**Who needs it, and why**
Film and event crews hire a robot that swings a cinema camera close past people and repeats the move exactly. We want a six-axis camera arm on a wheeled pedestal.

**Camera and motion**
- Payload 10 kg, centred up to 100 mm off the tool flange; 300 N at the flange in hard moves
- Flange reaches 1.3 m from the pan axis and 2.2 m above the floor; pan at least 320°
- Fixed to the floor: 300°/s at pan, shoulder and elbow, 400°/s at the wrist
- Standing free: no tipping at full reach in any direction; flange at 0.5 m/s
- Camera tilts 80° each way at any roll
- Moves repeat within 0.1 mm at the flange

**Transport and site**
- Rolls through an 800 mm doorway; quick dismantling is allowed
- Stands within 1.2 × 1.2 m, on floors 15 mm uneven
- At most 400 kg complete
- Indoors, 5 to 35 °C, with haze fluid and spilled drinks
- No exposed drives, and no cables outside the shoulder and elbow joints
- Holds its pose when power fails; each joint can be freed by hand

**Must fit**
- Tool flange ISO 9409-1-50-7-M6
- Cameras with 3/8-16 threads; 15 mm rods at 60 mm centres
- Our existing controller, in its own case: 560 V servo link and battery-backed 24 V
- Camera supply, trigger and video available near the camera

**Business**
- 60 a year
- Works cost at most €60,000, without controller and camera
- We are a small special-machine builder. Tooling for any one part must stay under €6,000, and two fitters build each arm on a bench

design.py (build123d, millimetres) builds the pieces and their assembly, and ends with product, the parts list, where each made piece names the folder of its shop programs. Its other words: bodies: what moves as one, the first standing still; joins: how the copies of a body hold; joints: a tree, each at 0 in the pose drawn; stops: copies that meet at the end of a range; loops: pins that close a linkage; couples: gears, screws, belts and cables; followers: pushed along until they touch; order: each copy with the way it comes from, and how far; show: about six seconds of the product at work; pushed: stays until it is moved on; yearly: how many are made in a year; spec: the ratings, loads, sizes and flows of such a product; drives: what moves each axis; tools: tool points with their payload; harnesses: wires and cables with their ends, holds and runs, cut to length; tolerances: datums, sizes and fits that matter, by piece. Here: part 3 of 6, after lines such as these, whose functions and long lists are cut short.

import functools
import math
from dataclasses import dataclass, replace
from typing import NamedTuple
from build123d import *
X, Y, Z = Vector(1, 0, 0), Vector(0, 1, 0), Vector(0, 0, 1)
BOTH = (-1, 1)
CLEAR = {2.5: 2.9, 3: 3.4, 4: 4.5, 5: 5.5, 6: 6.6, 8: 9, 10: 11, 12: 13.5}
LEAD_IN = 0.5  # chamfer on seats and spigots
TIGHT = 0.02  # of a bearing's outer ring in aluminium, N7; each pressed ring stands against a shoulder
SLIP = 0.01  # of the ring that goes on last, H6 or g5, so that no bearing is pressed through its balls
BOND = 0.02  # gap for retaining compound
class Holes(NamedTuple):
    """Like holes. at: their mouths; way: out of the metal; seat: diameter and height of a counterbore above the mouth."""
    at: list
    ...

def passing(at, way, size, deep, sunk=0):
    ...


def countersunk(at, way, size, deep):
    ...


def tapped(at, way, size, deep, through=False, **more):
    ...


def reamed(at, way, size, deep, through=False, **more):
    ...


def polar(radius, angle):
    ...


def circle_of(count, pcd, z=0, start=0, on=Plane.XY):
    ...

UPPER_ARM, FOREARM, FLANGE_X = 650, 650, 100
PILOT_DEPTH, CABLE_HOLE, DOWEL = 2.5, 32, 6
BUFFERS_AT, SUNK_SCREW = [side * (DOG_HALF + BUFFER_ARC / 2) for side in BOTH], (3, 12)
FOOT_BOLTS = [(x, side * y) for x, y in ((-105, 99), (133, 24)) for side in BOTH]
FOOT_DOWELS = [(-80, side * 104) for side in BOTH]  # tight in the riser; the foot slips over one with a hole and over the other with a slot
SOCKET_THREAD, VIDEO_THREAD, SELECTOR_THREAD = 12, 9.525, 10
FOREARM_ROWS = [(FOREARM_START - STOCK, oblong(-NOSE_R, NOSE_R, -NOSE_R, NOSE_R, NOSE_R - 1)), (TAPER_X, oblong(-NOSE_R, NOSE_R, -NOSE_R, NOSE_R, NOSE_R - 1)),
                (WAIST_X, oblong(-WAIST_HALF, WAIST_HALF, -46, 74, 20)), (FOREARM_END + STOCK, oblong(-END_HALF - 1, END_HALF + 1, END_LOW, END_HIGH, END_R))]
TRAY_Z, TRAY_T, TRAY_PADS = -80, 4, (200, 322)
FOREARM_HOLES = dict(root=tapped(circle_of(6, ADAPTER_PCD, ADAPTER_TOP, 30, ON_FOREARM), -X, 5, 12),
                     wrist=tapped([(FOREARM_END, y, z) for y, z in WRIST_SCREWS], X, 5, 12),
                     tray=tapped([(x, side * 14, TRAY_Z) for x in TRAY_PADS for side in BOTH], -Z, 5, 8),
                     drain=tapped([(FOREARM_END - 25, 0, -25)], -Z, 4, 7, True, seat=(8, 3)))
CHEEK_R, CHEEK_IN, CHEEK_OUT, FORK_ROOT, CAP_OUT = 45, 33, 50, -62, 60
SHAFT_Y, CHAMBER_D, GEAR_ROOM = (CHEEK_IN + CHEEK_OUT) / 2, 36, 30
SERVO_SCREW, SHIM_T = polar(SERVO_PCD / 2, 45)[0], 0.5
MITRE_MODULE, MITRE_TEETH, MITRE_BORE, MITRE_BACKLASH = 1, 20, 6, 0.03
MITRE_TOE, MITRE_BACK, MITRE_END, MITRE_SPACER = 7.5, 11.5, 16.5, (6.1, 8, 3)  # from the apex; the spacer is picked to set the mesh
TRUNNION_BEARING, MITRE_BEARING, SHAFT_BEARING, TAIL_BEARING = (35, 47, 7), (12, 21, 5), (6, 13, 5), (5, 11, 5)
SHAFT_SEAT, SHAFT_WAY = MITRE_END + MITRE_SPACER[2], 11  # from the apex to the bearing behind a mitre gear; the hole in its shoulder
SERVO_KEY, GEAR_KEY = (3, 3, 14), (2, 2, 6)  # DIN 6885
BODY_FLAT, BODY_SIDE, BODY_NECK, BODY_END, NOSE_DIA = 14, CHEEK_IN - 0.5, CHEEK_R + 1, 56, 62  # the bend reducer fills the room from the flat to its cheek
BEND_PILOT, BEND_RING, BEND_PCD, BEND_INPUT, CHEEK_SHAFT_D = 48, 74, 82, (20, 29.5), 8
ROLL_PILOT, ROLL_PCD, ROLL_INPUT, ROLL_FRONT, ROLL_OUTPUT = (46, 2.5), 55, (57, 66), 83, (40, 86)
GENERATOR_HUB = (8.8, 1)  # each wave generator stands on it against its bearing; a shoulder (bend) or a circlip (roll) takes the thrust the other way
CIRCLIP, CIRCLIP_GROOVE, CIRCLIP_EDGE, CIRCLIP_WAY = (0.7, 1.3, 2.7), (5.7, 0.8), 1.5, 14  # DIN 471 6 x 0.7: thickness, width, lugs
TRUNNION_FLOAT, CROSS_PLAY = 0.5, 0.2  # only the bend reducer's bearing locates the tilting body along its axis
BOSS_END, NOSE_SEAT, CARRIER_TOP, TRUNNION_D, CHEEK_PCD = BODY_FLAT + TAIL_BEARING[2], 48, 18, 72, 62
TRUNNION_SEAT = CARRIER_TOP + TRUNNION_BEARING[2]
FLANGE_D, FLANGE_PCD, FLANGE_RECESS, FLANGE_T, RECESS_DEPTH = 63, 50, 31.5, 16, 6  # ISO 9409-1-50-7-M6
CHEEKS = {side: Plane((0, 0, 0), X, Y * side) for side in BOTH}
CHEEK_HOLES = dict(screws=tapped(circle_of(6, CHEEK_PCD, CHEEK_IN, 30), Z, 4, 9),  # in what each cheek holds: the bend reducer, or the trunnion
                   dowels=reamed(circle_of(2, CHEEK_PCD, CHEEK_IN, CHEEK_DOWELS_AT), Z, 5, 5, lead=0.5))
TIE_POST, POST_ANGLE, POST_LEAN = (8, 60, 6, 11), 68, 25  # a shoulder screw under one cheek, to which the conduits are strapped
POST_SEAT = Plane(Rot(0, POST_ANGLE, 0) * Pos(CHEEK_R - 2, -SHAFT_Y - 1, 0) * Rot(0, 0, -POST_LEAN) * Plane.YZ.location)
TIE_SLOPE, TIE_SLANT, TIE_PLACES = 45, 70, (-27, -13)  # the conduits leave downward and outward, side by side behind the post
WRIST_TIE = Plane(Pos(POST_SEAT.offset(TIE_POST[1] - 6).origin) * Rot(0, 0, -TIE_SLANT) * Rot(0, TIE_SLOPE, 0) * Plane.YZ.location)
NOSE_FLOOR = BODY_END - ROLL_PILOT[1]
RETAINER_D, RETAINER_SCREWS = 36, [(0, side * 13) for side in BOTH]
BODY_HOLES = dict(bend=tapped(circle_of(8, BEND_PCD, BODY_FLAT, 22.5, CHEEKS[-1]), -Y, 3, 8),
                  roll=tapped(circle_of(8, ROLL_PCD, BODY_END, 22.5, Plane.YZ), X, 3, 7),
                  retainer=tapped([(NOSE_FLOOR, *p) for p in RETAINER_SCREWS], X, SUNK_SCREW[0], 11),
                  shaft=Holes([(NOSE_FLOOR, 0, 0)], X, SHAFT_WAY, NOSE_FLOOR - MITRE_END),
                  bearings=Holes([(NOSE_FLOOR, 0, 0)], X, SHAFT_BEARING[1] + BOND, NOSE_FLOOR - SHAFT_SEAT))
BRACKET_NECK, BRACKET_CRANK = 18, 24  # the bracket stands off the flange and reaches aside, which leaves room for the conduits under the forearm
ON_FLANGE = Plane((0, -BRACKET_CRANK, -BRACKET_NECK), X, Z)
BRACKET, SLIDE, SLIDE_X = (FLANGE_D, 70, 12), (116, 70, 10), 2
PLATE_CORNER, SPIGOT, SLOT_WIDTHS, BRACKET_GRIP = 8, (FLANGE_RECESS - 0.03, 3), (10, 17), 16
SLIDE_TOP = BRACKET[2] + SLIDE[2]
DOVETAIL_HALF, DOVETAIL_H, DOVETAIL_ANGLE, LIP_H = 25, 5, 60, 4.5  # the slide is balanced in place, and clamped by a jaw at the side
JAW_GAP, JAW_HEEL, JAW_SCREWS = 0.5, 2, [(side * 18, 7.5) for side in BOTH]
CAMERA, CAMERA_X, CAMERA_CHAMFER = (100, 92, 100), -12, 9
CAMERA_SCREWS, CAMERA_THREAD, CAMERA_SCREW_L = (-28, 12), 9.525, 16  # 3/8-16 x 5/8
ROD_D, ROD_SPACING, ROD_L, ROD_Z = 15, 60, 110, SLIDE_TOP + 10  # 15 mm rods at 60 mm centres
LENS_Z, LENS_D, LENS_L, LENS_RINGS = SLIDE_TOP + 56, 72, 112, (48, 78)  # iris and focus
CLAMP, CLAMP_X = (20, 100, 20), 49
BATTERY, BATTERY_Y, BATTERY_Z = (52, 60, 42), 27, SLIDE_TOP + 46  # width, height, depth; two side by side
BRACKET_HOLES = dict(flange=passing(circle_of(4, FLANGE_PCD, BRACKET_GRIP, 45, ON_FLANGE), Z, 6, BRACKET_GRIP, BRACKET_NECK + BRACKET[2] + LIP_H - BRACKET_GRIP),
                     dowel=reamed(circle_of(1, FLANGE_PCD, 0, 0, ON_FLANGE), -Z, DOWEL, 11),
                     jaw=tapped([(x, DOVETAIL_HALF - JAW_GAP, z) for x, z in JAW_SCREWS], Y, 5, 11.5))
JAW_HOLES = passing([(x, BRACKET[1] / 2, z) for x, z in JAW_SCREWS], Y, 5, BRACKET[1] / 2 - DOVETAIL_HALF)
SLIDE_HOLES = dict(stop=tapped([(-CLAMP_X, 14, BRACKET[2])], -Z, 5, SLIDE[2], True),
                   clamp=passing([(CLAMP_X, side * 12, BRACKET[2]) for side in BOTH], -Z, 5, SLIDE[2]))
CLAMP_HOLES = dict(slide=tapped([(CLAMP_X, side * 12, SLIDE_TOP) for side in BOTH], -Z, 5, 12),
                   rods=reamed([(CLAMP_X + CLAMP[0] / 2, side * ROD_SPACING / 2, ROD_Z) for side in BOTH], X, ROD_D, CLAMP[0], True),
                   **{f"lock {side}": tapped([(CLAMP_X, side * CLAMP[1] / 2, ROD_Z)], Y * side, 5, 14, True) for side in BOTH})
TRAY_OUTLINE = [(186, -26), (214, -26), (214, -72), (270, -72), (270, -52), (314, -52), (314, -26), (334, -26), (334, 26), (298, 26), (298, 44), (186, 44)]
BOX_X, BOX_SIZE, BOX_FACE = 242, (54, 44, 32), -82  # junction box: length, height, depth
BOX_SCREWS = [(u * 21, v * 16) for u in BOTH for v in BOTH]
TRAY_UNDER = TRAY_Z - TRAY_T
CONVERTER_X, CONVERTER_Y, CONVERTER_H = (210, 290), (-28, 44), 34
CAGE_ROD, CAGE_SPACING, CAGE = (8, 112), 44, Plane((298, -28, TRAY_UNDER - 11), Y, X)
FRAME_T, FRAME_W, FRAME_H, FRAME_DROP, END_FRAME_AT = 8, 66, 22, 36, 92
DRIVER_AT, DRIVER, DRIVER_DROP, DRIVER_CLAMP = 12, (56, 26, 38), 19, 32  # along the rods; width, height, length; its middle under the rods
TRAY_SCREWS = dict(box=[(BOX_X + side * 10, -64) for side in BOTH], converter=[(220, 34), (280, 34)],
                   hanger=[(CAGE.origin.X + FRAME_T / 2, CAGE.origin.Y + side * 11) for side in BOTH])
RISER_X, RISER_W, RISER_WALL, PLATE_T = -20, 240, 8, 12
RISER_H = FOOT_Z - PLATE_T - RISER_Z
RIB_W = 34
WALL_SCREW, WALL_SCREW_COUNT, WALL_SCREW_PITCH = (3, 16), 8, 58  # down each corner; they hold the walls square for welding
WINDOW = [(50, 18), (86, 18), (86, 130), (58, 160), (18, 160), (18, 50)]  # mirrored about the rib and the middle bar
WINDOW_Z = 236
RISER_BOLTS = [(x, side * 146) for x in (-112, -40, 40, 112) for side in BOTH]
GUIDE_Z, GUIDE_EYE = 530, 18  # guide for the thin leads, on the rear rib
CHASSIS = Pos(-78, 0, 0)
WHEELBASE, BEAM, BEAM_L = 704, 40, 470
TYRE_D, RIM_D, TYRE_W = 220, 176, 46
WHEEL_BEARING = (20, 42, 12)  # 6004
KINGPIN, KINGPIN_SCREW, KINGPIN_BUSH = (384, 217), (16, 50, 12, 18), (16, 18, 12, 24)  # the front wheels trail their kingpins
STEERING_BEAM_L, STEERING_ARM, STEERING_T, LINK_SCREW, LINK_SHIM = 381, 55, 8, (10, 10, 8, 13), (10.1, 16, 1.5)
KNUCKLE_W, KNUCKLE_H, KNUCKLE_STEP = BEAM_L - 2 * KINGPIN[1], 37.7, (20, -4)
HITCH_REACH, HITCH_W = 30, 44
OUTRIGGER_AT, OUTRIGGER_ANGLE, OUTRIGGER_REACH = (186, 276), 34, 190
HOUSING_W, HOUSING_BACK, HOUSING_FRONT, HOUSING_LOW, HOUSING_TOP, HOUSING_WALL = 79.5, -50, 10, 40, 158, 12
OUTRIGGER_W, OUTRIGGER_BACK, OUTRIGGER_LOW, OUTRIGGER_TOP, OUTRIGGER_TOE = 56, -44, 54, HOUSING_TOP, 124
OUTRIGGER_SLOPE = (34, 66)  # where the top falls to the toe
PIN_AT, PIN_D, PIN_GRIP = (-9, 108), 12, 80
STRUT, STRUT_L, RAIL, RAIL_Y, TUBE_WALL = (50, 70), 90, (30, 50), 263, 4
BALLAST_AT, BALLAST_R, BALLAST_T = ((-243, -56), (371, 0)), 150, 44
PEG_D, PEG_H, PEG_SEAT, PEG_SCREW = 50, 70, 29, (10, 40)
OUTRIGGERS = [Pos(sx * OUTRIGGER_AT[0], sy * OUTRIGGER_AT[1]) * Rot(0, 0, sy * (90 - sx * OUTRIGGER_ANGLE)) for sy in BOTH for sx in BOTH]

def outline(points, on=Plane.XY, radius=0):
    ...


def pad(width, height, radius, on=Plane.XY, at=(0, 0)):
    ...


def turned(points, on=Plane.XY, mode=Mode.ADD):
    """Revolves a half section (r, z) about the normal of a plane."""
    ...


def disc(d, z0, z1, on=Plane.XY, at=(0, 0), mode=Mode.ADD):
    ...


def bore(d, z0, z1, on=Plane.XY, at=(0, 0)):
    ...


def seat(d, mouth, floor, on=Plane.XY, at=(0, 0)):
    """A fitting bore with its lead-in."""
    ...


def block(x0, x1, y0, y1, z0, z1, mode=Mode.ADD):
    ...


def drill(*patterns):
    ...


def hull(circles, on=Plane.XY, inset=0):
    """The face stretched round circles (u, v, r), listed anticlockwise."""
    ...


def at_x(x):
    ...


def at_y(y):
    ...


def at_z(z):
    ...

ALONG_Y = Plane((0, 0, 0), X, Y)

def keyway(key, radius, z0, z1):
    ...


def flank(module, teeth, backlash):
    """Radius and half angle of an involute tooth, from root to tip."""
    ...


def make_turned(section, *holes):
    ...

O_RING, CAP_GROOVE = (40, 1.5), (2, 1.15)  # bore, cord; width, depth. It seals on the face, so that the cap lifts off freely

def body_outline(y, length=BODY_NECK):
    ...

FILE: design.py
def make_tilting_body():
    side_view = body_outline(-BODY_FLAT)
    with BuildPart() as body:
        extrude(side_view, BODY_FLAT + BODY_SIDE, dir=Y)
        disc(NOSE_DIA, BODY_NECK, BODY_END, Plane.YZ)
        disc(BEND_PILOT - BOND, BODY_FLAT, BOSS_END, CHEEKS[-1])
        seat(TAIL_BEARING[1] + BOND, BOSS_END, BODY_FLAT - SHIM_T, CHEEKS[-1])
        bore(TAIL_BEARING[1] - 2, BODY_FLAT, 0, CHEEKS[-1])
        bore(TRUNNION_D + 1, BODY_SIDE, TRUNNION_SEAT, ALONG_Y)
        seat(TRUNNION_BEARING[1] - TIGHT, TRUNNION_SEAT, MITRE_BACK, ALONG_Y)
        bore(CHAMBER_D, MITRE_BACK, -MITRE_BACK, ALONG_Y)
        seat(ROLL_PILOT[0], BODY_END, NOSE_FLOOR, Plane.YZ)
        drill(*BODY_HOLES.values())
    return body.part


CARRIER_R, CARRIER_SEAT_R, JOURNAL_R = (TRUNNION_BEARING[1] - TIGHT - BOND) / 2, (MITRE_BEARING[1] + BOND) / 2, (TRUNNION_BEARING[0] - SLIP) / 2
CARRIER_SECTION = [(CARRIER_SEAT_R, MITRE_BACK, 0.3), (CARRIER_R, MITRE_BACK, LEAD_IN), (CARRIER_R, CARRIER_TOP), (CARRIER_R - 1.5, CARRIER_TOP), (CARRIER_R - 1.5, CARRIER_TOP - 0.5),
                   (9, CARRIER_TOP - 0.5), (9, MITRE_END), (CARRIER_SEAT_R, MITRE_END)]
# The journal has no shoulder and slides in its bearing: pushed home, the trunnion lets the tilting group into the fork, and its screws then draw it out to the cheek
TRUNNION_FACE = TRUNNION_SEAT + TRUNNION_FLOAT
TRUNNION_SECTION = [(7, CARRIER_TOP), (JOURNAL_R, CARRIER_TOP, LEAD_IN), (JOURNAL_R, TRUNNION_FACE),
                    (TRUNNION_D / 2, TRUNNION_FACE, LEAD_IN), (TRUNNION_D / 2, CHEEK_IN, LEAD_IN), (GEAR_ROOM / 2, CHEEK_IN), (GEAR_ROOM / 2, SHAFT_Y - MITRE_BACK), (7, SHAFT_Y - MITRE_BACK)]
TRUNNION_HOLES = {**CHEEK_HOLES, "screws": CHEEK_HOLES["screws"]._replace(deep=CHEEK_IN - TRUNNION_FACE, through=True)}


RETAINER_SECTION = [(SHAFT_WAY / 2, NOSE_SEAT + SHAFT_BEARING[2]), (SHAFT_BEARING[1] / 2 - 0.1, NOSE_SEAT + SHAFT_BEARING[2]), (SHAFT_BEARING[1] / 2 - 0.1, NOSE_FLOOR),
                    (RETAINER_D / 2, NOSE_FLOOR), (RETAINER_D / 2, BODY_END), (SHAFT_WAY / 2, BODY_END)]
RETAINER_HOLES = countersunk([(*p, BODY_END) for p in RETAINER_SCREWS], Z, SUNK_SCREW[0], BODY_END - NOSE_FLOOR)


def make_bearing_retainer():
    """Its boss stands on the outer ring of the roll shaft's front bearing, and takes the mitre gear's thrust."""
    return make_turned(RETAINER_SECTION, RETAINER_HOLES)


def make_mitre_carrier():
    return make_turned(CARRIER_SECTION)


def make_trunnion():
    return make_turned(TRUNNION_SECTION, *TRUNNION_HOLES.values())


BEND_SCREWS = Holes(circle_of(8, BEND_PCD, BODY_FLAT + 14, 22.5), Z, CLEAR[3], 14, seat=(6, 5))
ROLL_SCREWS = Holes(circle_of(8, ROLL_PCD, BODY_END + 19, 22.5), Z, CLEAR[3], 19, seat=(6, 9))
ROLL_OUTPUT_HOLES = dict(screws=tapped(circle_of(6, 22, ROLL_OUTPUT[1], 30), Z, 4, 8), dowel=reamed([(16, 0, ROLL_OUTPUT[1])], Z, 4, 5))


def make_bend_reducer_housing():
    """Circular spline and inner ring."""
    lip = SHAFT_Y - MITRE_BACK
    return make_turned([(21, CHEEK_IN), (BEND_RING / 2, CHEEK_IN, LEAD_IN), (BEND_RING / 2, BODY_FLAT + 2), (25.05, BODY_FLAT + 2), (25.05, lip), (21, lip)], *CHEEK_HOLES.values())


def make_bend_reducer_output():
    """Flexspline and outer ring."""
    brim, race, mouth = BODY_FLAT + 1.95, BEND_RING / 2 + 0.05, BEND_INPUT[1]
    return make_turned([(BEND_PILOT / 2, BODY_FLAT), (CHEEK_R, BODY_FLAT, 0.3), (CHEEK_R, BODY_SIDE, 0.3), (race, BODY_SIDE), (race, brim), (25, brim), (25, mouth), (24.6, mouth), (24.6, brim), (BEND_PILOT / 2, brim)],
                       BEND_SCREWS)


def make_roll_reducer_housing():
    spigot = ROLL_PILOT[0] / 2 - 0.01
    return make_turned([(21.55, NOSE_FLOOR + 0.3), (spigot, NOSE_FLOOR + 0.3, 0.3), (spigot, BODY_END), (NOSE_DIA / 2, BODY_END, 0.3), (NOSE_DIA / 2, ROLL_FRONT, 0.3), (21.55, ROLL_FRONT)], ROLL_SCREWS)


def make_roll_reducer_output():
    (boss, face), mouth, floor = ROLL_OUTPUT, ROLL_INPUT[0], ROLL_INPUT[1] + 3
    return make_turned([(CIRCLIP_WAY / 2, floor), (21.1, floor), (21.1, mouth), (21.5, mouth), (21.5, ROLL_FRONT), (boss / 2 - 0.01, ROLL_FRONT), (boss / 2 - 0.01, face, LEAD_IN), (CIRCLIP_WAY / 2, face)],
                       *ROLL_OUTPUT_HOLES.values())


def make_wave_generator(d, ends):
    hub = (ends[0] - GENERATOR_HUB[1], ends[1])
    with BuildPart() as generator:
        disc(d, *ends)
        disc(GENERATOR_HUB[0], *hub)
        bore(MITRE_BORE, *hub)
        keyway(GEAR_KEY, MITRE_BORE / 2, *hub)
    return generator.part


def make_circlip():
    (thickness, width, lug), inner = CIRCLIP, CIRCLIP_GROOVE[0] / 2
    with BuildPart() as ring:
        with BuildSketch():
            with Locations((0, 0.2 * width)):
                Circle(inner + 0.8 * width)
            Rectangle(6.3, inner + lug + 1, align=(Align.CENTER, Align.MAX))
            Circle(inner + lug, mode=Mode.INTERSECT)
            Circle(inner, mode=Mode.SUBTRACT)
            Rectangle(1.5, inner + lug + 1, align=(Align.CENTER, Align.MAX), mode=Mode.SUBTRACT)
            with Locations([(side * 1.95, -3.9) for side in BOTH]):  # for the pliers
                Circle(0.6, mode=Mode.SUBTRACT)
        extrude(amount=thickness)
    return ring.part


FLANGE_BACK, FLANGE_FLOOR, FLANGE_GRIP = FLANGE_X - FLANGE_T, FLANGE_X - RECESS_DEPTH, 4
FLANGE_SECTION = [(0, ROLL_OUTPUT[1]), (ROLL_OUTPUT[0] / 2, ROLL_OUTPUT[1]), (ROLL_OUTPUT[0] / 2, FLANGE_BACK, 0.3), (FLANGE_D / 2, FLANGE_BACK, LEAD_IN), (FLANGE_D / 2, FLANGE_X, LEAD_IN),
                  (FLANGE_RECESS / 2, FLANGE_X, LEAD_IN), (FLANGE_RECESS / 2, FLANGE_FLOOR), (0, FLANGE_FLOOR)]
FLANGE_HOLES = dict(tool=tapped(circle_of(8, FLANGE_PCD, FLANGE_X)[1:], Z, 6, 11), punch=Holes([(FLANGE_PCD / 2, 0, FLANGE_X)], Z, DOWEL - 1, FLANGE_T),
                    dowel=reamed([(FLANGE_PCD / 2, 0, FLANGE_X)], Z, DOWEL, DOWEL),
                    output=passing([p + Z * FLANGE_GRIP for p in ROLL_OUTPUT_HOLES["screws"].at], Z, 4, FLANGE_GRIP, FLANGE_FLOOR - ROLL_OUTPUT[1] - FLANGE_GRIP))

FLANGE_PIN = ROLL_OUTPUT_HOLES["dowel"]._replace(way=-Z, deep=5.5, lead=0.5)


def make_tool_flange():
    return make_turned(FLANGE_SECTION, *FLANGE_HOLES.values(), FLANGE_PIN)


def make_mitre_gear():
    """The apex of the pitch cone is the origin; the keyway lies a quarter pitch from a tooth, so that two like gears mesh."""
    pitch_r, slant, toe, hub = MITRE_MODULE * MITRE_TEETH / 2, math.sqrt(0.5), 0.68, MITRE_BEARING[0] / 2 + 0.005
    side = [(r * slant, 180 / MITRE_TEETH - math.degrees(half) / slant) for r, half in flank(MITRE_MODULE, MITRE_TEETH / slant, MITRE_BACKLASH)]
    (root, _), (tip, wide) = side[0], side[-1]
    side.append((tip + 0.3, wide + 0.8))
    corners = [Vector(r, way * r * math.tan(math.radians(half)), 2 * pitch_r - r) for way in BOTH for r, half in side[::way]]
    gap = Solid.make_loft([Wire.make_polygon([p * f for p in corners]) for f in (0.6, 1.08)], True)
    with BuildPart() as gear:
        turned([(MITRE_BORE / 2, MITRE_TOE), (toe * root - 0.1, MITRE_TOE), (toe * tip, toe * (2 * pitch_r - tip)), (tip, 2 * pitch_r - tip), (2 * pitch_r - MITRE_BACK, MITRE_BACK),
                (hub, MITRE_BACK), (hub, MITRE_END, 0.3), (MITRE_BORE / 2, MITRE_END)])
        add([Rot(0, 0, (k + 0.25) * 360 / MITRE_TEETH) * gap for k in range(MITRE_TEETH)], mode=Mode.SUBTRACT)
        keyway(GEAR_KEY, MITRE_BORE / 2, MITRE_TOE, MITRE_END)
    return gear.part


def make_o_ring():
    with BuildPart() as ring:
        Torus(sum(O_RING) / 2, O_RING[1] / 2)
    return ring.part


# ================================================================ camera package and forearm accessories
def undercut(height):
    return height / math.tan(math.radians(DOVETAIL_ANGLE))


def dovetail(side, height):
    """The section beside the slide's flank: cut from the slide, and the shape of what grips it."""
    neck = DOVETAIL_HALF - undercut(height)
    return outline([(side * y, BRACKET[2] + z) for y, z in ((DOVETAIL_HALF, 0), (BRACKET[1] / 2, 0), (BRACKET[1] / 2, height), (neck, height))], Plane.YZ)


def bracket_outline(z):
    """Round on the flange's side, and square at the jaw."""
    reach = BRACKET_CRANK + DOVETAIL_HALF - JAW_GAP
    with BuildSketch() as view:
        Circle(FLANGE_D / 2)
        Rectangle(BRACKET[0], reach, align=(Align.CENTER, Align.MIN))
    return Pos(0, -BRACKET_CRANK, z) * view.face()


def bracket_bed():
    return pad(BRACKET[0] + 20, BRACKET[1], 9, at_z(BRACKET[2]), (0, undercut(LIP_H) - DOVETAIL_HALF + BRACKET[1] / 2))


def make_camera_bracket():
    plan = bracket_outline(0)
    with BuildPart() as bracket:
        extrude(plan, BRACKET[2] + LIP_H, dir=Z)
        disc(FLANGE_D, 0, BRACKET_NECK, ON_FLANGE)
        disc(SPIGOT[0], -SPIGOT[1], 0, ON_FLANGE)
        way_of_slide = ((-DOVETAIL_HALF, 0), (DOVETAIL_HALF, 0), (DOVETAIL_HALF, LIP_H), (undercut(LIP_H) - DOVETAIL_HALF, LIP_H))
        extrude(outline([(y, BRACKET[2] + z) for y, z in way_of_slide], Plane.YZ), BRACKET[0], both=True, mode=Mode.SUBTRACT)
        drill(*BRACKET_HOLES.values())
    return bracket.part


def make_slide_jaw():
    """It stands on its heel, so that its screws draw its lip onto the slide."""
    with BuildPart() as jaw:
        block(-BRACKET[0] / 2, BRACKET[0] / 2, DOVETAIL_HALF, BRACKET[1] / 2, 0, BRACKET[2])
        block(-BRACKET[0] / 2, BRACKET[0] / 2, DOVETAIL_HALF - JAW_GAP, DOVETAIL_HALF, 0, JAW_HEEL)
        extrude(dovetail(1, LIP_H), BRACKET[0] / 2, both=True)
        drill(JAW_HOLES)
    return jaw.part


CAMERA_SLOT, CAMERA_SEAT = 12, BRACKET[2] + 5  # for other cameras' threads; where the screws' heads bear


def camera_slot(x, width, z):
    return hull([(x + side * CAMERA_SLOT / 2, 0, width / 2) for side in BOTH], at_z(z))


def make_camera_slide():
    with BuildPart() as slide:
        extrude(pad(*SLIDE[:2], PLATE_CORNER, at_z(BRACKET[2]), (SLIDE_X, 0)), SLIDE[2])
        for side in BOTH:
            extrude(dovetail(side, DOVETAIL_H), SLIDE[0], both=True, mode=Mode.SUBTRACT)
        for x in CAMERA_SCREWS:
            extrude(camera_slot(x, SLOT_WIDTHS[0], BRACKET[2]), SLIDE[2], dir=Z, mode=Mode.SUBTRACT)
            extrude(camera_slot(x, SLOT_WIDTHS[1], CAMERA_SEAT), SLIDE[2], dir=-Z, mode=Mode.SUBTRACT)
        drill(*SLIDE_HOLES.values())
    return slide.part


def rod_clamp_outline(z):
    return pad(*CLAMP[:2], 3, at_z(z), (CLAMP_X, 0))


def make_rod_clamp():
    with BuildPart() as clamp:
        extrude(rod_clamp_outline(SLIDE_TOP), CLAMP[2])
        drill(*CLAMP_HOLES.values())
    return clamp.part


CAMERA_BACK, CAMERA_FRONT, CAMERA_UNDER = CAMERA_X - CAMERA[0] / 2, CAMERA_X + CAMERA[0] / 2, SLIDE_TOP + CAMERA[2]
CAMERA_THREADS = tapped([(x, 0, SLIDE_TOP) for x in CAMERA_SCREWS], -Z, CAMERA_THREAD, 14, True, fine=1.588)
CAMERA_SIDES = {side: Plane((CAMERA_X, side * CAMERA[1] / 2, SLIDE_TOP + CAMERA[2] / 2), X, Y * side) for side in BOTH}
DISPLAY_THREAD = tapped([(CAMERA_BACK + 16, -18, CAMERA_UNDER)], Z, 6.35, 8, True, fine=1.27)  # 1/4-20
HANDLE_L, HANDLE_TURN, HANDLE_Z = 54, 100, CAMERA_UNDER + 13
HANDLE = Plane((-4, 14, HANDLE_Z), Z, X.rotate(Axis.Z, HANDLE_TURN))
BATTERY_SEATS = [Plane((CAMERA_BACK, side * BATTERY_Y, BATTERY_Z), Y, X) for side in BOTH]
BAYONET, LENS_MOUNT = [(0, -10), (26.5, -10), (27.5, -7), (27, -7), (27, 0)], Plane((CAMERA_FRONT, 0, LENS_Z), Y, X)


def battery_wedge(on, mode):
    """The battery's wedge and the catch that it clicks behind."""
    extrude(pad(16, 36, 0, on), 4, mode=mode)
    loft([pad(16, 37, 0, on.offset(4)), pad(16, 35, 0, on.offset(7))], mode=mode)


def make_camera():
    """In its cage, which has a rail with a thumb screw on one side and a handle below."""
    with BuildPart() as camera:
        block(CAMERA_BACK, CAMERA_FRONT, -CAMERA[1] / 2, CAMERA[1] / 2, SLIDE_TOP, CAMERA_UNDER)
        chamfer(camera.edges(), CAMERA_CHAMFER)
        for face in CAMERA_SIDES.values():
            extrude(pad(40, 52, 6, face, (-17, 0)), 3, dir=-face.z_dir, mode=Mode.SUBTRACT)
            drill(Holes([face.from_local_coords((u, v)) for u in range(-33, 34, 11) for v in (-34, 34)], face.z_dir, 6, 5))
            for v in range(-18, 19, 6):  # vents
                extrude(pad(30, 3, 1, face, (-17, v)), 6, dir=-face.z_dir, mode=Mode.SUBTRACT)
        near = Plane(CAMERA_SIDES[1].location * Pos(20, 0))
        loft([pad(width, 58, 2, near.offset(out)) for out, width in ((0, 16), (5, 22), (8, 18))], ruled=True)  # rail
        loft([pad(*size, 4, near.offset(out)) for out, size in ((3, (30, 34)), (11, (30, 34)), (14, (24, 28)))], ruled=True)  # its shoe
        turned([(0, 14), (9, 14), (9, 20, 2), (0, 20)], near)
        for y in (-28, -16, -4):  # keys
            disc(8, CAMERA_UNDER, CAMERA_UNDER + 1.5, at=(20, y))
        extrude(pad(40, 36, 3, at_z(CAMERA_UNDER), (-10, -16)), 1, dir=-Z, mode=Mode.SUBTRACT)  # touch screen
        turned([*BAYONET, (0, 0)], LENS_MOUNT, Mode.SUBTRACT)
        for on in BATTERY_SEATS:
            battery_wedge(on, Mode.SUBTRACT)
        disc(8, -HANDLE_L / 2, HANDLE_L / 2, HANDLE)
        for side in BOTH:
            disc(6, CAMERA_UNDER, HANDLE_Z, at=tuple(HANDLE.offset(side * (HANDLE_L / 2 - 4)).origin)[:2])
        drill(CAMERA_THREADS, DISPLAY_THREAD)
    return camera.part


def make_lens():
    r = LENS_D / 2
    rings = [(r + out, z + along) for z in LENS_RINGS for out, along in ((0, -4), (2, -4), (2, 4), (0, 4))]
    with BuildPart() as lens:
        turned([*BAYONET, (r - 4, 0), (r - 4, 26), (r, 32), *rings, (r, 92), (r + 7, 98), (r + 7, LENS_L, 2), (r + 3, LENS_L), (r - 3, LENS_L - 10), (0, LENS_L - 5)])
        with Locations((0, 0, sum(LENS_RINGS) / 2)), PolarLocations(r, 24):  # grip
            Box(2, 4, 16, mode=Mode.SUBTRACT)
    return lens.part


def make_battery():
    """About its seat."""
    width, height, depth = BATTERY
    with BuildPart() as battery:
        block(-width / 2, width / 2, -height / 2, height / 2, -depth, 0)
        chamfer(battery.edges(), 3)
        extrude(pad(width - 14, height - 26, 2, at_z(-depth), (0, -5)), 0.6, dir=Z, mode=Mode.SUBTRACT)
        for x in range(-12, 13, 8):  # charge lamps
            bore(4, -depth, 1 - depth, at=(x, height / 2 - 10))
        battery_wedge(Plane.XY, Mode.ADD)
    return battery.part


def make_camera_display():
    with BuildPart() as display:
        extrude(pad(40, 36, 3, at_x(-7), (0, 18)), 14, dir=X)
        extrude(pad(34, 28, 1, at_x(-7), (0, 18)), 1, dir=X, mode=Mode.SUBTRACT)
        disc(DISPLAY_THREAD.d, -6, 0)
    return display.part


MOTOR_ARM, MOTOR_PINION_R = 44, 18


def lens_motor_swing():
    """From upright, outward, until the pinion meets the lens's gear ring."""
    span, mesh = math.hypot(ROD_SPACING / 2, LENS_Z - ROD_Z), LENS_D / 2 + 2 + MOTOR_PINION_R
    return math.degrees(math.acos((span ** 2 + MOTOR_ARM ** 2 - mesh ** 2) / (2 * span * MOTOR_ARM)) - math.asin(ROD_SPACING / 2 / span))


def make_lens_motor():
    """About its rod."""
    with BuildPart() as motor:
        extrude(hull([(0, 0, 10.5), (MOTOR_ARM, 0, 13)]), 22, dir=Z)
        chamfer(motor.faces().filter_by(Axis.Z).edges(), 1.5)
        disc(2 * MOTOR_PINION_R, 8, 14, at=(MOTOR_ARM, 0))
        disc(16, 22, 28, at=(MOTOR_ARM, 0))
        turned([(0, 9), (4, 9), (4, 12), (9, 12, 1), (9, 20, 2), (0, 20)], Plane((0, 0, 11), Y, -X))  # thumb screw
        bore(ROD_D, 0, 22)
    return motor.part


def make_camera_screw():
    return make_turned([(0, -CAMERA_SCREW_L), (CAMERA_THREAD / 2, -CAMERA_SCREW_L, 0.6), (CAMERA_THREAD / 2, 0), (8, 0), (8, 4, 1), (0, 4)])


TRAY_HOLES = [passing([(x, y, TRAY_UNDER) for x, y, _ in FOREARM_HOLES["tray"].at], -Z, 5, TRAY_T),
              passing([(*p, TRAY_Z) for points in TRAY_SCREWS.values() for p in points], Z, 4, TRAY_T)]


def make_accessory_tray():
    with BuildPart() as tray:
        extrude(outline(TRAY_OUTLINE, at_z(TRAY_UNDER), 5), TRAY_T, dir=Z)
        drill(*TRAY_HOLES)
    return tray.part


def tray_threads(name):
    return tapped([(*p, TRAY_UNDER) for p in TRAY_SCREWS[name]], Z, 4, 7, True)


BOX = Plane((BOX_X, BOX_FACE, TRAY_UNDER - BOX_SIZE[1] / 2), X, -Y)
BOX_ROOM, BOX_CORNER, BOX_FLOOR, BOX_LID_T = (34, 30, 5.5), 6, 4, 2
BOX_HOLES = dict(lid=tapped([BOX.from_local_coords(p) for p in BOX_SCREWS], -Y, 3, 8), tray=tray_threads("box"),
                 leads=Holes([BOX.from_local_coords((-6, 0, BOX_FLOOR - BOX_SIZE[2]))], -Y, 8, BOX_FLOOR),
                 socket=tapped([BOX.from_local_coords((BOX_SIZE[0] / 2, 0, -14))], X, SOCKET_THREAD, 10.5, True, fine=1))


def make_junction_box():
    with BuildPart() as box:
        extrude(pad(*BOX_SIZE[:2], BOX_CORNER, BOX), BOX_SIZE[2], dir=Y)
        extrude(pad(*BOX_ROOM, BOX), BOX_SIZE[2] - BOX_FLOOR, dir=Y, mode=Mode.SUBTRACT)
        drill(*BOX_HOLES.values())
    return box.part


def make_junction_lid():
    with BuildPart() as lid:
        extrude(pad(*BOX_SIZE[:2], BOX_CORNER), BOX_LID_T)
        drill(passing([(*p, BOX_LID_T) for p in BOX_SCREWS], Z, 3, BOX_LID_T))
    return lid.part


def make_supply_converter():
    under = TRAY_UNDER - CONVERTER_H
    with BuildPart() as converter:
        block(*CONVERTER_X, *CONVERTER_Y, under, TRAY_UNDER)
        chamfer(converter.edges(), 2)
        for x in range(CONVERTER_X[0] + 8, CONVERTER_X[1], 8):  # cooling ribs
            block(x - 1.5, x + 1.5, *CONVERTER_Y, under, under + 3, Mode.SUBTRACT)
        drill(tray_threads("converter"))
    return converter.part


# The cage's pieces lie on z = 0, with their rods along z and y up
CAGE_RODS = [(side * CAGE_SPACING / 2, 0) for side in BOTH]
FRAME_RODS = reamed([(*p, FRAME_T) for p in CAGE_RODS], Z, CAGE_ROD[0], FRAME_T, True)
FRAME_LOCKS = [tapped([(side * FRAME_W / 2, 0, FRAME_T / 2)], X * side, 4, 8, True) for side in BOTH]
HANGER_THREADS = tapped([CAGE.to_local_coords(Vector(*p, TRAY_UNDER)) for p in TRAY_SCREWS["hanger"]], Y, 4, 8)


def hanger_outline(z):
    return pad(FRAME_W, FRAME_H, 4, at_z(z))


def end_frame_outline(z):
    half = [(14, -FRAME_DROP), (FRAME_W / 2, -8), (FRAME_W / 2, 8)]
    return outline(half + [(-x, y) for x, y in half[::-1]], at_z(z), 4)


def end_frame_window(z):
    half = [(12, 5 - FRAME_DROP), (18, -14), (12, 3)]
    return outline(half + [(-x, y) for x, y in half[::-1]], at_z(z), 5.5)


def make_rod_hanger():
    with BuildPart() as hanger:
        extrude(hanger_outline(0), FRAME_T, dir=Z)
        drill(FRAME_RODS, *FRAME_LOCKS, HANGER_THREADS)
    return hanger.part


def make_end_frame():
    with BuildPart() as frame:
        extrude(end_frame_outline(0), FRAME_T, dir=Z)
        extrude(end_frame_window(0), FRAME_T, dir=Z, mode=Mode.SUBTRACT)
        drill(FRAME_RODS, *FRAME_LOCKS)
    return frame.part


DRIVER_SOCKET = Pos(0, -DRIVER_DROP, DRIVER_AT + DRIVER[2])
DRIVER_LOCKS = [holes._replace(at=[Vector(p) + Z * DRIVER_CLAMP for p in holes.at]) for holes in FRAME_LOCKS]


def make_lens_driver():
    width, height, length = DRIVER
    with BuildPart() as driver:
        extrude(pad(width, height, 0, at_z(DRIVER_AT), (0, -DRIVER_DROP)), length, dir=Z)
        chamfer(driver.edges(), 2)
        for side, (x, y) in zip(BOTH, CAGE_RODS):  # lugs for the rods
            extrude(pad(18, 17, 4, at_z(DRIVER_CLAMP), (side * (FRAME_W / 2 - 9), -2)), FRAME_T, dir=Z)
            bore(CAGE_ROD[0], DRIVER_CLAMP, DRIVER_CLAMP + FRAME_T, at=(x, y))
        drill(*DRIVER_LOCKS)
        for y, z, d in ((4, 8, 7), (-6, 8, 5), (0, 21, 6), (0, 30, 6)):  # two lamps and two keys
            turned([(0, 0), (d / 2, 0), (d / 2, 3, 1), (0, 3)], Plane((-width / 2, y - DRIVER_DROP, DRIVER_AT + z), Y, -X))
        disc(SOCKET_THREAD, 0, 12, Plane(DRIVER_SOCKET))
    return driver.part


STRAP_X, STRAP_W, LOOM_Z, LOOM_Y, LOOM_SLANT, CONDUIT_D = 450, 12, -56, (10, 27), 25, 12
LOOM_TIES = [Plane((STRAP_X, y, LOOM_Z), Z, X.rotate(Axis.Z, -LOOM_SLANT)) for y in LOOM_Y]  # the conduits cross to the side before they reach the wrist


def make_loom_strap():
    """Wound round the forearm and the two conduits."""
    (x0, near), (x1, far) = FOREARM_ROWS[1:3]
    ends = [(x, [tuple(a + (b - a) * (x - x0) / (x1 - x0) for a, b in zip(p, q)) for p, q in zip(near, far)]) for x in (STRAP_X - STRAP_W / 2, STRAP_X + STRAP_W / 2)]
    with BuildPart() as strap:
        loft([hull(circles, at_x(x), -1.5) for x, circles in ends])
        for on in LOOM_TIES:
            disc(CONDUIT_D + 4, -STRAP_W / 2, STRAP_W / 2, on)
        for on in LOOM_TIES:
            bore(CONDUIT_D, -STRAP_W, STRAP_W, on)
        loft([hull(circles, at_x(x), -0.03) for x, circles in ends], mode=Mode.SUBTRACT)
    return strap.part


def make_wrist_strap():
    """Wound round the two conduits and their post, behind its head."""
    ties = [(x, 0) for x in TIE_PLACES]
    with BuildPart() as strap:
        extrude(hull([(*p, CONDUIT_D / 2 + 2) for p in ties], WRIST_TIE), STRAP_W / 2, both=True)
        disc(TIE_POST[0] + 4, TIE_POST[1] - STRAP_W, TIE_POST[1], POST_SEAT)
        bore(TIE_POST[0], 0, TIE_POST[1], POST_SEAT)
        bore(2 * TIE_POST[0], TIE_POST[1], TIE_POST[1] + STRAP_W, POST_SEAT)
        for p in ties:
            bore(CONDUIT_D, -STRAP_W, STRAP_W, WRIST_TIE, p)
    return strap.part


CLEAT_FOOT = 2


def make_cable_cleat():
    """A spare anchor for the crew's own leads."""
    with BuildPart() as cleat:
        disc(9.5, 0, CLEAT_FOOT)
        extrude(pad(16, 26, 2, at_z(CLEAT_FOOT)), 7)
        for side in BOTH:  # ways for a tie
            block(-8, 8, side * 6, side * 10, 4, 6, Mode.SUBTRACT)
        drill(passing([(0, 0, 4)], Z, 4, 4, 5))
    return cleat.part


# ================================================================ riser, about its own middle
def riser_windows():
    for across in BOTH:
        for upward in BOTH:
            shape = WINDOW if upward > 0 else [(104 - u, v - 178) for u, v in WINDOW]
            yield [(across * u, WINDOW_Z + v) for u, v in shape]


WALL_SCREW_Z = [RISER_H / 2 + (k - (WALL_SCREW_COUNT - 1) / 2) * WALL_SCREW_PITCH for k in range(WALL_SCREW_COUNT)]
WALL_THREADS = [tapped([(side * (RISER_W / 2 - RISER_WALL), z, RISER_WALL / 2) for z in WALL_SCREW_Z], X * side, WALL_SCREW[0], 9) for side in BOTH]
WALL_HOLES = countersunk([(side * (RISER_W - RISER_WALL) / 2, z, RISER_WALL) for side in BOTH for z in WALL_SCREW_Z], Z, WALL_SCREW[0], RISER_WALL)
SIDE_WALL_W = RISER_W - 2 * RISER_WALL


def make_riser_wall(width, *holes):
    with BuildPart() as wall:
        block(-width / 2, width / 2, 0, RISER_H, 0, RISER_WALL)
        for window in riser_windows():
            extrude(outline(window, radius=8), RISER_WALL, dir=Z, mode=Mode.SUBTRACT)
        drill(*holes)
    return wall.part


def make_riser_rib():
    with BuildPart() as rib:
        block(0, RIB_W, 0, RISER_H, 0, PLATE_T)
    return rib.part


def make_lead_guide():
    with BuildPart() as guide:
        extrude(pad(32, 32, 4, at=(16, 0)), RISER_WALL)
        extrude(pad(14, 16, 4, at=(GUIDE_EYE, 0)), RISER_WALL, mode=Mode.SUBTRACT)
        block(GUIDE_EYE - 4, GUIDE_EYE + 4, -20, 0, 0, RISER_WALL, Mode.SUBTRACT)  # the leads are laid in from the side
    return guide.part


def make_guide_gusset():
    with BuildPart() as gusset:
        extrude(outline([(-16, -40), (0, -40), (30, -22), (30, 0), (-16, 0)]), RISER_WALL, dir=Z)
    return gusset.part


# The top is cut with machining stock, and faced flat after welding
TOP_PLATE_HOLES = dict(bolts=tapped([(x - RISER_X, y, PLATE_T) for x, y in FOOT_BOLTS], Z, 12, PLATE_T, True),
                       dowels=reamed([(x - RISER_X, y, PLATE_T) for x, y in FOOT_DOWELS], Z, 8, 8, lead=0.6),
                       earth=tapped([(-152 - RISER_X, -70, PLATE_T)], Z, 4, 7.5))


def riser_top_outline(z=0):
    return outline([polar(186, 45 * k) for k in range(8)], at_z(z), 40)


def make_riser_top():
    with BuildPart() as plate:
        extrude(riser_top_outline(), PLATE_T, dir=Z)
        drill(*TOP_PLATE_HOLES.values())
    return plate.part


def make_riser_foot():
    side, tip = RISER_W / 2 + 12, RISER_W / 2 + RIB_W
    half = [(side, -172), (side, -16), (tip, -16), (tip, 16), (side, 16), (side, 172)]
    with BuildPart() as plate:
        extrude(outline(half + [(-x, -y) for x, y in half], radius=8), PLATE_T, dir=Z)
        bore(150, 0, PLATE_T)
        drill(passing([(*p, PLATE_T) for p in RISER_BOLTS], Z, 12, PLATE_T))
    return plate.part


# ================================================================ chassis
RISER_ON_DECK = RISER_X - CHASSIS.position.X
DECK_HOLES = dict(riser=tapped([(x + RISER_ON_DECK, y, PLATE_T) for x, y in RISER_BOLTS], Z, 12, PLATE_T, True),
                  pegs=tapped([(*p, PLATE_T) for p in BALLAST_AT], Z, PEG_SCREW[0], PLATE_T, True))
KINGPIN_THREADS = tapped([(KINGPIN[0], side * KINGPIN[1], 0) for side in BOTH], -Z, KINGPIN_SCREW[2], PLATE_T, True)
DECK_END = 440


def make_deck():
    waist = [(OUTRIGGER_AT[0], BEAM_L / 2), (OUTRIGGER_AT[0], RAIL_Y - RAIL[0] / 2)]
    front = [(DECK_END, 150), (KINGPIN[0] + 18, KINGPIN[1] + 14), (KINGPIN[0] - 18, KINGPIN[1] + 14), (224, 180), *waist]  # arches for the steered wheels
    rear = [(DECK_END, 150), (DECK_END - 60, BEAM_L / 2), *waist]
    half = front + [(-x, y) for x, y in rear[::-1]]
    with BuildPart() as deck:
        extrude(outline(half + [(x, -y) for x, y in half[::-1]]), PLATE_T, dir=Z)
        for place in OUTRIGGERS:
            extrude(place * pad(120, HOUSING_W + 0.4, 0, at=(HOUSING_BACK + 60, 0)), PLATE_T, dir=Z, mode=Mode.SUBTRACT)
        drill(*DECK_HOLES.values(), KINGPIN_THREADS)
    return deck.part


BEAM_HOLES = [tapped([(0, side * BEAM_L / 2, 0)], Y * side, 20, 32) for side in BOTH]


def make_axle_beam():
    with BuildPart() as beam:
        Box(BEAM, BEAM_L, BEAM)
        drill(*BEAM_HOLES)
    return beam.part


def make_steering_beam():
    with BuildPart() as beam:
        Box(BEAM, STEERING_BEAM_L, BEAM)
    return beam.part


KINGPIN_HOLES = reamed([(0, side * KINGPIN[1], 0) for side in BOTH], -Z, KINGPIN_SCREW[0], STEERING_T, True)


def make_kingpin_plate():
    with BuildPart() as plate:
        extrude(hull([(0, side * KINGPIN[1], KNUCKLE_W / 2 - 2) for side in BOTH]), STEERING_T, dir=Z)
        drill(KINGPIN_HOLES)
    return plate.part


TRAIL, KNUCKLE_TOP = KINGPIN[0] - WHEELBASE / 2, BEAM / 2 - 1
KNUCKLE_X, KNUCKLE_LOW = (-TRAIL - 20, STEERING_ARM + 14), KNUCKLE_TOP - KNUCKLE_H
KNUCKLE_HOLES = dict(bushes=reamed([(0, 0, KNUCKLE_TOP)], Z, KINGPIN_BUSH[1], KNUCKLE_H, True),
                     link=tapped([(STEERING_ARM, 0, KNUCKLE_STEP[1])], Z, LINK_SCREW[2], KNUCKLE_STEP[1] - KNUCKLE_LOW, True),
                     axle=tapped([(-TRAIL, KNUCKLE_W / 2, 0)], Y, 20, KNUCKLE_W, True))
BEAM_CORNER = Vector(BEAM / 2, KINGPIN[1] - STEERING_BEAM_L / 2)
STEERING_LOCK = math.degrees(math.acos(KNUCKLE_W / 2 / BEAM_CORNER.length) - math.atan2(BEAM_CORNER.X, BEAM_CORNER.Y))  # the knuckles meet the beam's corners


def make_steering_knuckle():
    """About its kingpin, at the height of the axle."""
    with BuildPart() as knuckle:
        block(*KNUCKLE_X, -KNUCKLE_W / 2, KNUCKLE_W / 2, KNUCKLE_LOW, KNUCKLE_TOP)
        block(KNUCKLE_STEP[0], KNUCKLE_X[1], -KNUCKLE_W, KNUCKLE_W, KNUCKLE_STEP[1], KNUCKLE_TOP, Mode.SUBTRACT)
        drill(*KNUCKLE_HOLES.values())
    return knuckle.part


TRACK_ROD_HOLES = [Holes([(0, side * KINGPIN[1], STEERING_T) for side in BOTH], Z, LINK_SCREW[0] + 0.1, STEERING_T), Holes([(HITCH_REACH, 0, STEERING_T)], Z, PIN_D + 0.2, STEERING_T)]


def make_track_rod():
    """The crew's tow handle is pinned to its lug, and the wheels follow the pull."""
    with BuildPart() as rod:
        extrude(hull([(0, side * KINGPIN[1], 12) for side in BOTH]), STEERING_T, dir=Z)
        extrude(hull([(0, -110, 11), (HITCH_REACH, 0, HITCH_W / 2), (0, 110, 11)]), STEERING_T, dir=Z)
        drill(*TRACK_ROD_HOLES)
    return rod.part


def make_kingpin_bush():
    hole, outside, length, flange = KINGPIN_BUSH
    return make_turned([(hole / 2 + 0.02, 1), (flange / 2, 1), (flange / 2, 0), (outside / 2 + 0.015, 0), (outside / 2 + 0.015, 1 - length, 0.3), (hole / 2 + 0.02, 1 - length)])


def make_hitch_pin():
    return make_turned([(0, -50), (PIN_D / 2, -50, 1.8), (PIN_D / 2, 0), (10, 0), (10, 12, 2), (0, 12)])


def make_tube(size, length, mitre=0):
    with BuildPart() as tube:
        extrude(pad(*size, 1.5 * TUBE_WALL, Plane.YZ), length, both=True)
        extrude(pad(size[0] - 2 * TUBE_WALL, size[1] - 2 * TUBE_WALL, TUBE_WALL / 2, Plane.YZ), length, both=True, mode=Mode.SUBTRACT)
        for side in BOTH:
            split(bisect_by=Plane((side * length / 2, 0, 0), z_dir=(X * side).rotate(Axis.Z, -side * mitre)), keep=Keep.BOTTOM)
    return tube.part


RAIL_L = 2 * (OUTRIGGER_AT[0] + (RAIL_Y - OUTRIGGER_AT[1]) * math.tan(math.radians(OUTRIGGER_ANGLE)) - HOUSING_W / 2 / math.cos(math.radians(OUTRIGGER_ANGLE)))


def make_side_rail():
    return make_tube(RAIL, RAIL_L, OUTRIGGER_ANGLE)


def make_chassis_strut():
    return make_tube(STRUT, STRUT_L)


# The countersunk screw, tightened to 35 kN, draws the tongue flat against the socket's roof. A foot's push or pull asks 25 kN of it at most, so the joint has no play
SOCKET_PLAY, TONGUE_TOP, TONGUE_END, CLAMP_SCREW, CLAMP_AT = 0.5, HOUSING_TOP - HOUSING_WALL, HOUSING_FRONT + 1, (12, 30), -20
OUTRIGGER_SOCKET_HOLES = [Holes([(PIN_AT[0], side * HOUSING_W / 2, PIN_AT[1])], Y * side, PIN_D + 0.1, HOUSING_W) for side in BOTH]  # one hole, from either side
CLAMP_HOLE = countersunk([(CLAMP_AT, 0, HOUSING_TOP)], Z, CLAMP_SCREW[0], HOUSING_WALL)
SOCKET_DEPTH = HOUSING_FRONT - OUTRIGGER_BACK + SOCKET_PLAY


def tongue_section(x=TONGUE_END, play=0):
    low = OUTRIGGER_LOW - play
    return pad(OUTRIGGER_W + 2 * play, TONGUE_TOP - low, 9 - play, at_x(x), (0, (TONGUE_TOP + low) / 2))


def socket_pocket():
    return tongue_section(HOUSING_FRONT - SOCKET_DEPTH, SOCKET_PLAY)


def make_outrigger_socket():
    with BuildPart() as socket:
        block(HOUSING_BACK, HOUSING_FRONT, -HOUSING_W / 2, HOUSING_W / 2, HOUSING_LOW, HOUSING_TOP)
        extrude(socket_pocket(), SOCKET_DEPTH, dir=X, mode=Mode.SUBTRACT)
        drill(OUTRIGGER_SOCKET_HOLES[0], CLAMP_HOLE)
    return socket.part


FOOT_THREAD, TONGUE_HOLE = 16, 15  # wide, so that the tongue can seat; the pin only keeps it from sliding out
POCKET_X = (26, OUTRIGGER_REACH - 26)
OUTRIGGER_HOLES = dict(pin=Holes([(PIN_AT[0], OUTRIGGER_W / 2, PIN_AT[1])], Y, TONGUE_HOLE, OUTRIGGER_W),
                       foot=tapped([(OUTRIGGER_REACH, 0, OUTRIGGER_TOE)], Z, FOOT_THREAD, OUTRIGGER_TOE - OUTRIGGER_LOW, True),
                       clamp=tapped([(CLAMP_AT, 0, TONGUE_TOP)], Z, CLAMP_SCREW[0], 21),
                       vent=Holes([(OUTRIGGER_BACK, 0, PIN_AT[1])], -X, 10, POCKET_X[0] - OUTRIGGER_BACK))


def outrigger_pocket():
    return pad(POCKET_X[1] - POCKET_X[0], OUTRIGGER_W - 16, 10.5, at_z(OUTRIGGER_TOE - 24), (sum(POCKET_X) / 2, 0))


def outrigger_step(y):
    """What is cut away above the toe."""
    (x0, x1), rise = OUTRIGGER_SLOPE, OUTRIGGER_TOP - OUTRIGGER_TOE
    far, high = OUTRIGGER_REACH + OUTRIGGER_W / 2 + 12, OUTRIGGER_TOP + rise / 2
    return outline([(x0 - (x1 - x0) / 2, high), (x1, OUTRIGGER_TOE), (far, OUTRIGGER_TOE), (far, high)], at_y(y), 11)

def make_outrigger():
    half = OUTRIGGER_W / 2
    with BuildPart() as arm:
        block(TONGUE_END, OUTRIGGER_REACH, -half, half, OUTRIGGER_LOW, OUTRIGGER_TOP)
        extrude(tongue_section(), TONGUE_END - OUTRIGGER_BACK, dir=-X)
        disc(OUTRIGGER_W, OUTRIGGER_LOW, OUTRIGGER_TOE, at=(OUTRIGGER_REACH, 0))
        extrude(outrigger_step(0), half, both=True, mode=Mode.SUBTRACT)
        extrude(outrigger_pocket(), 80, dir=Z, mode=Mode.SUBTRACT)
        drill(*OUTRIGGER_HOLES.values())
    return arm.part


COLLAR_D, COLLAR_H = 40, 18
COLLAR_SECTION = [(FOOT_THREAD / 2, 0), (COLLAR_D / 2, 0, 1), (COLLAR_D / 2, COLLAR_H, 2), (FOOT_THREAD / 2, COLLAR_H)]
AXLE_COLLAR, AXLE_NIP = 7, 0.5  # the axle ends short, so that its screw clamps the inner rings and their spacer
AXLE_END, WHEEL_SPACER = AXLE_COLLAR + TYRE_W - AXLE_NIP, (20.1, 25, TYRE_W - 2 * WHEEL_BEARING[2])
AXLE_SECTION = [(0, -28), (10, -28, 2), (10, -6), (8, -6), (8, 0), (15, 0, LEAD_IN), (15, AXLE_COLLAR - 1), (12.5, AXLE_COLLAR - 1), (12.5, AXLE_COLLAR), (9.995, AXLE_COLLAR), (9.995, AXLE_END, 1), (0, AXLE_END)]
AXLE_THREAD, AXLE_FLATS = tapped([(0, 0, AXLE_END)], Z, 8, 17), 27
PEG_SECTION = [(CLEAR[PEG_SCREW[0]] / 2, 0), (PEG_D / 2 - 0.25, 0, 1), (PEG_D / 2 - 0.25, PEG_H, 4), (10, PEG_H, LEAD_IN), (10, PEG_SEAT), (CLEAR[PEG_SCREW[0]] / 2, PEG_SEAT)]


def make_locking_collar():
    """Its rim is knurled"""
    return make_turned(COLLAR_SECTION)


def make_stub_axle():
    with BuildPart() as axle:
        turned(AXLE_SECTION)
        block(-AXLE_FLATS / 2, AXLE_FLATS / 2, -20, 20, -40, 80, Mode.INTERSECT)  # spanner flats
        drill(AXLE_THREAD)
    return axle.part


def make_ballast_peg():
    return make_turned(PEG_SECTION)


def make_wheel_centre():
    rim, seat_r, width = RIM_D / 2, (WHEEL_BEARING[1] - TIGHT) / 2, WHEEL_BEARING[2]
    face = [(seat_r - 3, width), (seat_r, width), (seat_r, 0), (27, 0, 1), (29, 5), (rim - 7, 3), (rim - 5, 0), (rim, 0)]
    with BuildPart() as centre:
        turned(face + [(p[0], TYRE_W - p[1], *p[2:]) for p in face[::-1]])
        for k in range(10):  # the web is folded into five spokes on each side
            z0, z1, mouth = (TYRE_W, 12, 10) if k % 2 else (0, TYRE_W - 12, 16)
            loft([outline([polar(r, 36 * k + a) for r, a in ((31, -wide), (rim - 8, -wide - 3), (rim - 8, wide + 3), (31, wide))], at_z(z), 2) for z, wide in ((z0, mouth), (z1, mouth - 5))], mode=Mode.SUBTRACT)
    return centre.part


def make_tyre():
    with BuildPart() as tyre:
        disc(TYRE_D, 0, TYRE_W)
        fillet(tyre.edges().filter_by(GeomType.CIRCLE), 10)
        bore(RIM_D, 0, TYRE_W)
    return tyre.part


FOOT_TOP, FOOT_NECK, FOOT_D, FOOT_PAD_T = 208, 20, 125, 3
FOOT_TRAVEL = (-20, OUTRIGGER_LOW - FOOT_NECK)  # screwed down to level the pedestal, and up against the outrigger to roll it
# Each foot takes two wedge anchors M10 x 90 (7 kN each in concrete C20/25), which belong to the site. They stand beside the outrigger, open to a drill from above
ANCHOR_HOLES = Holes([(0, side * 48, 9) for side in BOTH], Z, CLEAR[10], 9, seat=(22, 12))


def make_foot_pad():
    return make_turned([(0, 0), (FOOT_D / 2, 0), (FOOT_D / 2, FOOT_PAD_T), (0, FOOT_PAD_T)], ANCHOR_HOLES)


def make_levelling_foot():
    with BuildPart() as foot:
        turned([(0, FOOT_PAD_T), (FOOT_D / 2, FOOT_PAD_T), (FOOT_D / 2, 9), (15, 18), (FOOT_THREAD / 2, FOOT_NECK), (FOOT_THREAD / 2, FOOT_TOP - 18, 1), (0, FOOT_TOP - 18)])
        drill(ANCHOR_HOLES)
        extrude(outline([polar(6.3, 60 * k) for k in range(6)], at_z(FOOT_TOP - 18)), 18, dir=Z)
    return foot.part


def make_locking_pin():
    with BuildPart() as pin:
        turned([(0, -PIN_GRIP - 11), (PIN_D / 2, -PIN_GRIP - 11, 1.8), (PIN_D / 2, 0), (8.5, 0), (8.5, 3), (6.5, 3), (6.5, 13), (14, 13, 1.5), (14, 23, 1.5), (5, 23), (5, 26, 0.6), (0, 26)])
        with Locations((0, 0, -PIN_GRIP - 2.3)), PolarLocations(4.95, 2, 90):
            Sphere(2.3)
    return pin.part


def make_wheel_cradle():
    radius, low = 128, 14
    with BuildPart() as cradle:
        with BuildSketch(Plane.XZ):
            add(outline([(-124, 0), (124, 0), (112, 62), (96, 68), (-96, 68), (-112, 62)]))
            with Locations((0, radius + low)):
                Circle(radius, mode=Mode.SUBTRACT)
                with PolarLocations(radius, 33, -138, 99):  # ribs
                    Rectangle(5, 3, mode=Mode.SUBTRACT)
        extrude(amount=32, both=True)
    return cradle.part


# ================================================================ sockets, lamp, clips and standard parts
HOOD, HOOD_SEAT, HOOD_RIM, HOOD_TOP, INSERT_DEPTH = (43, 94), 16, 22, 56, 14
GLAND, GLAND_END = Plane((0, -28, 40), X, Z.rotate(Axis.X, 60)), 36
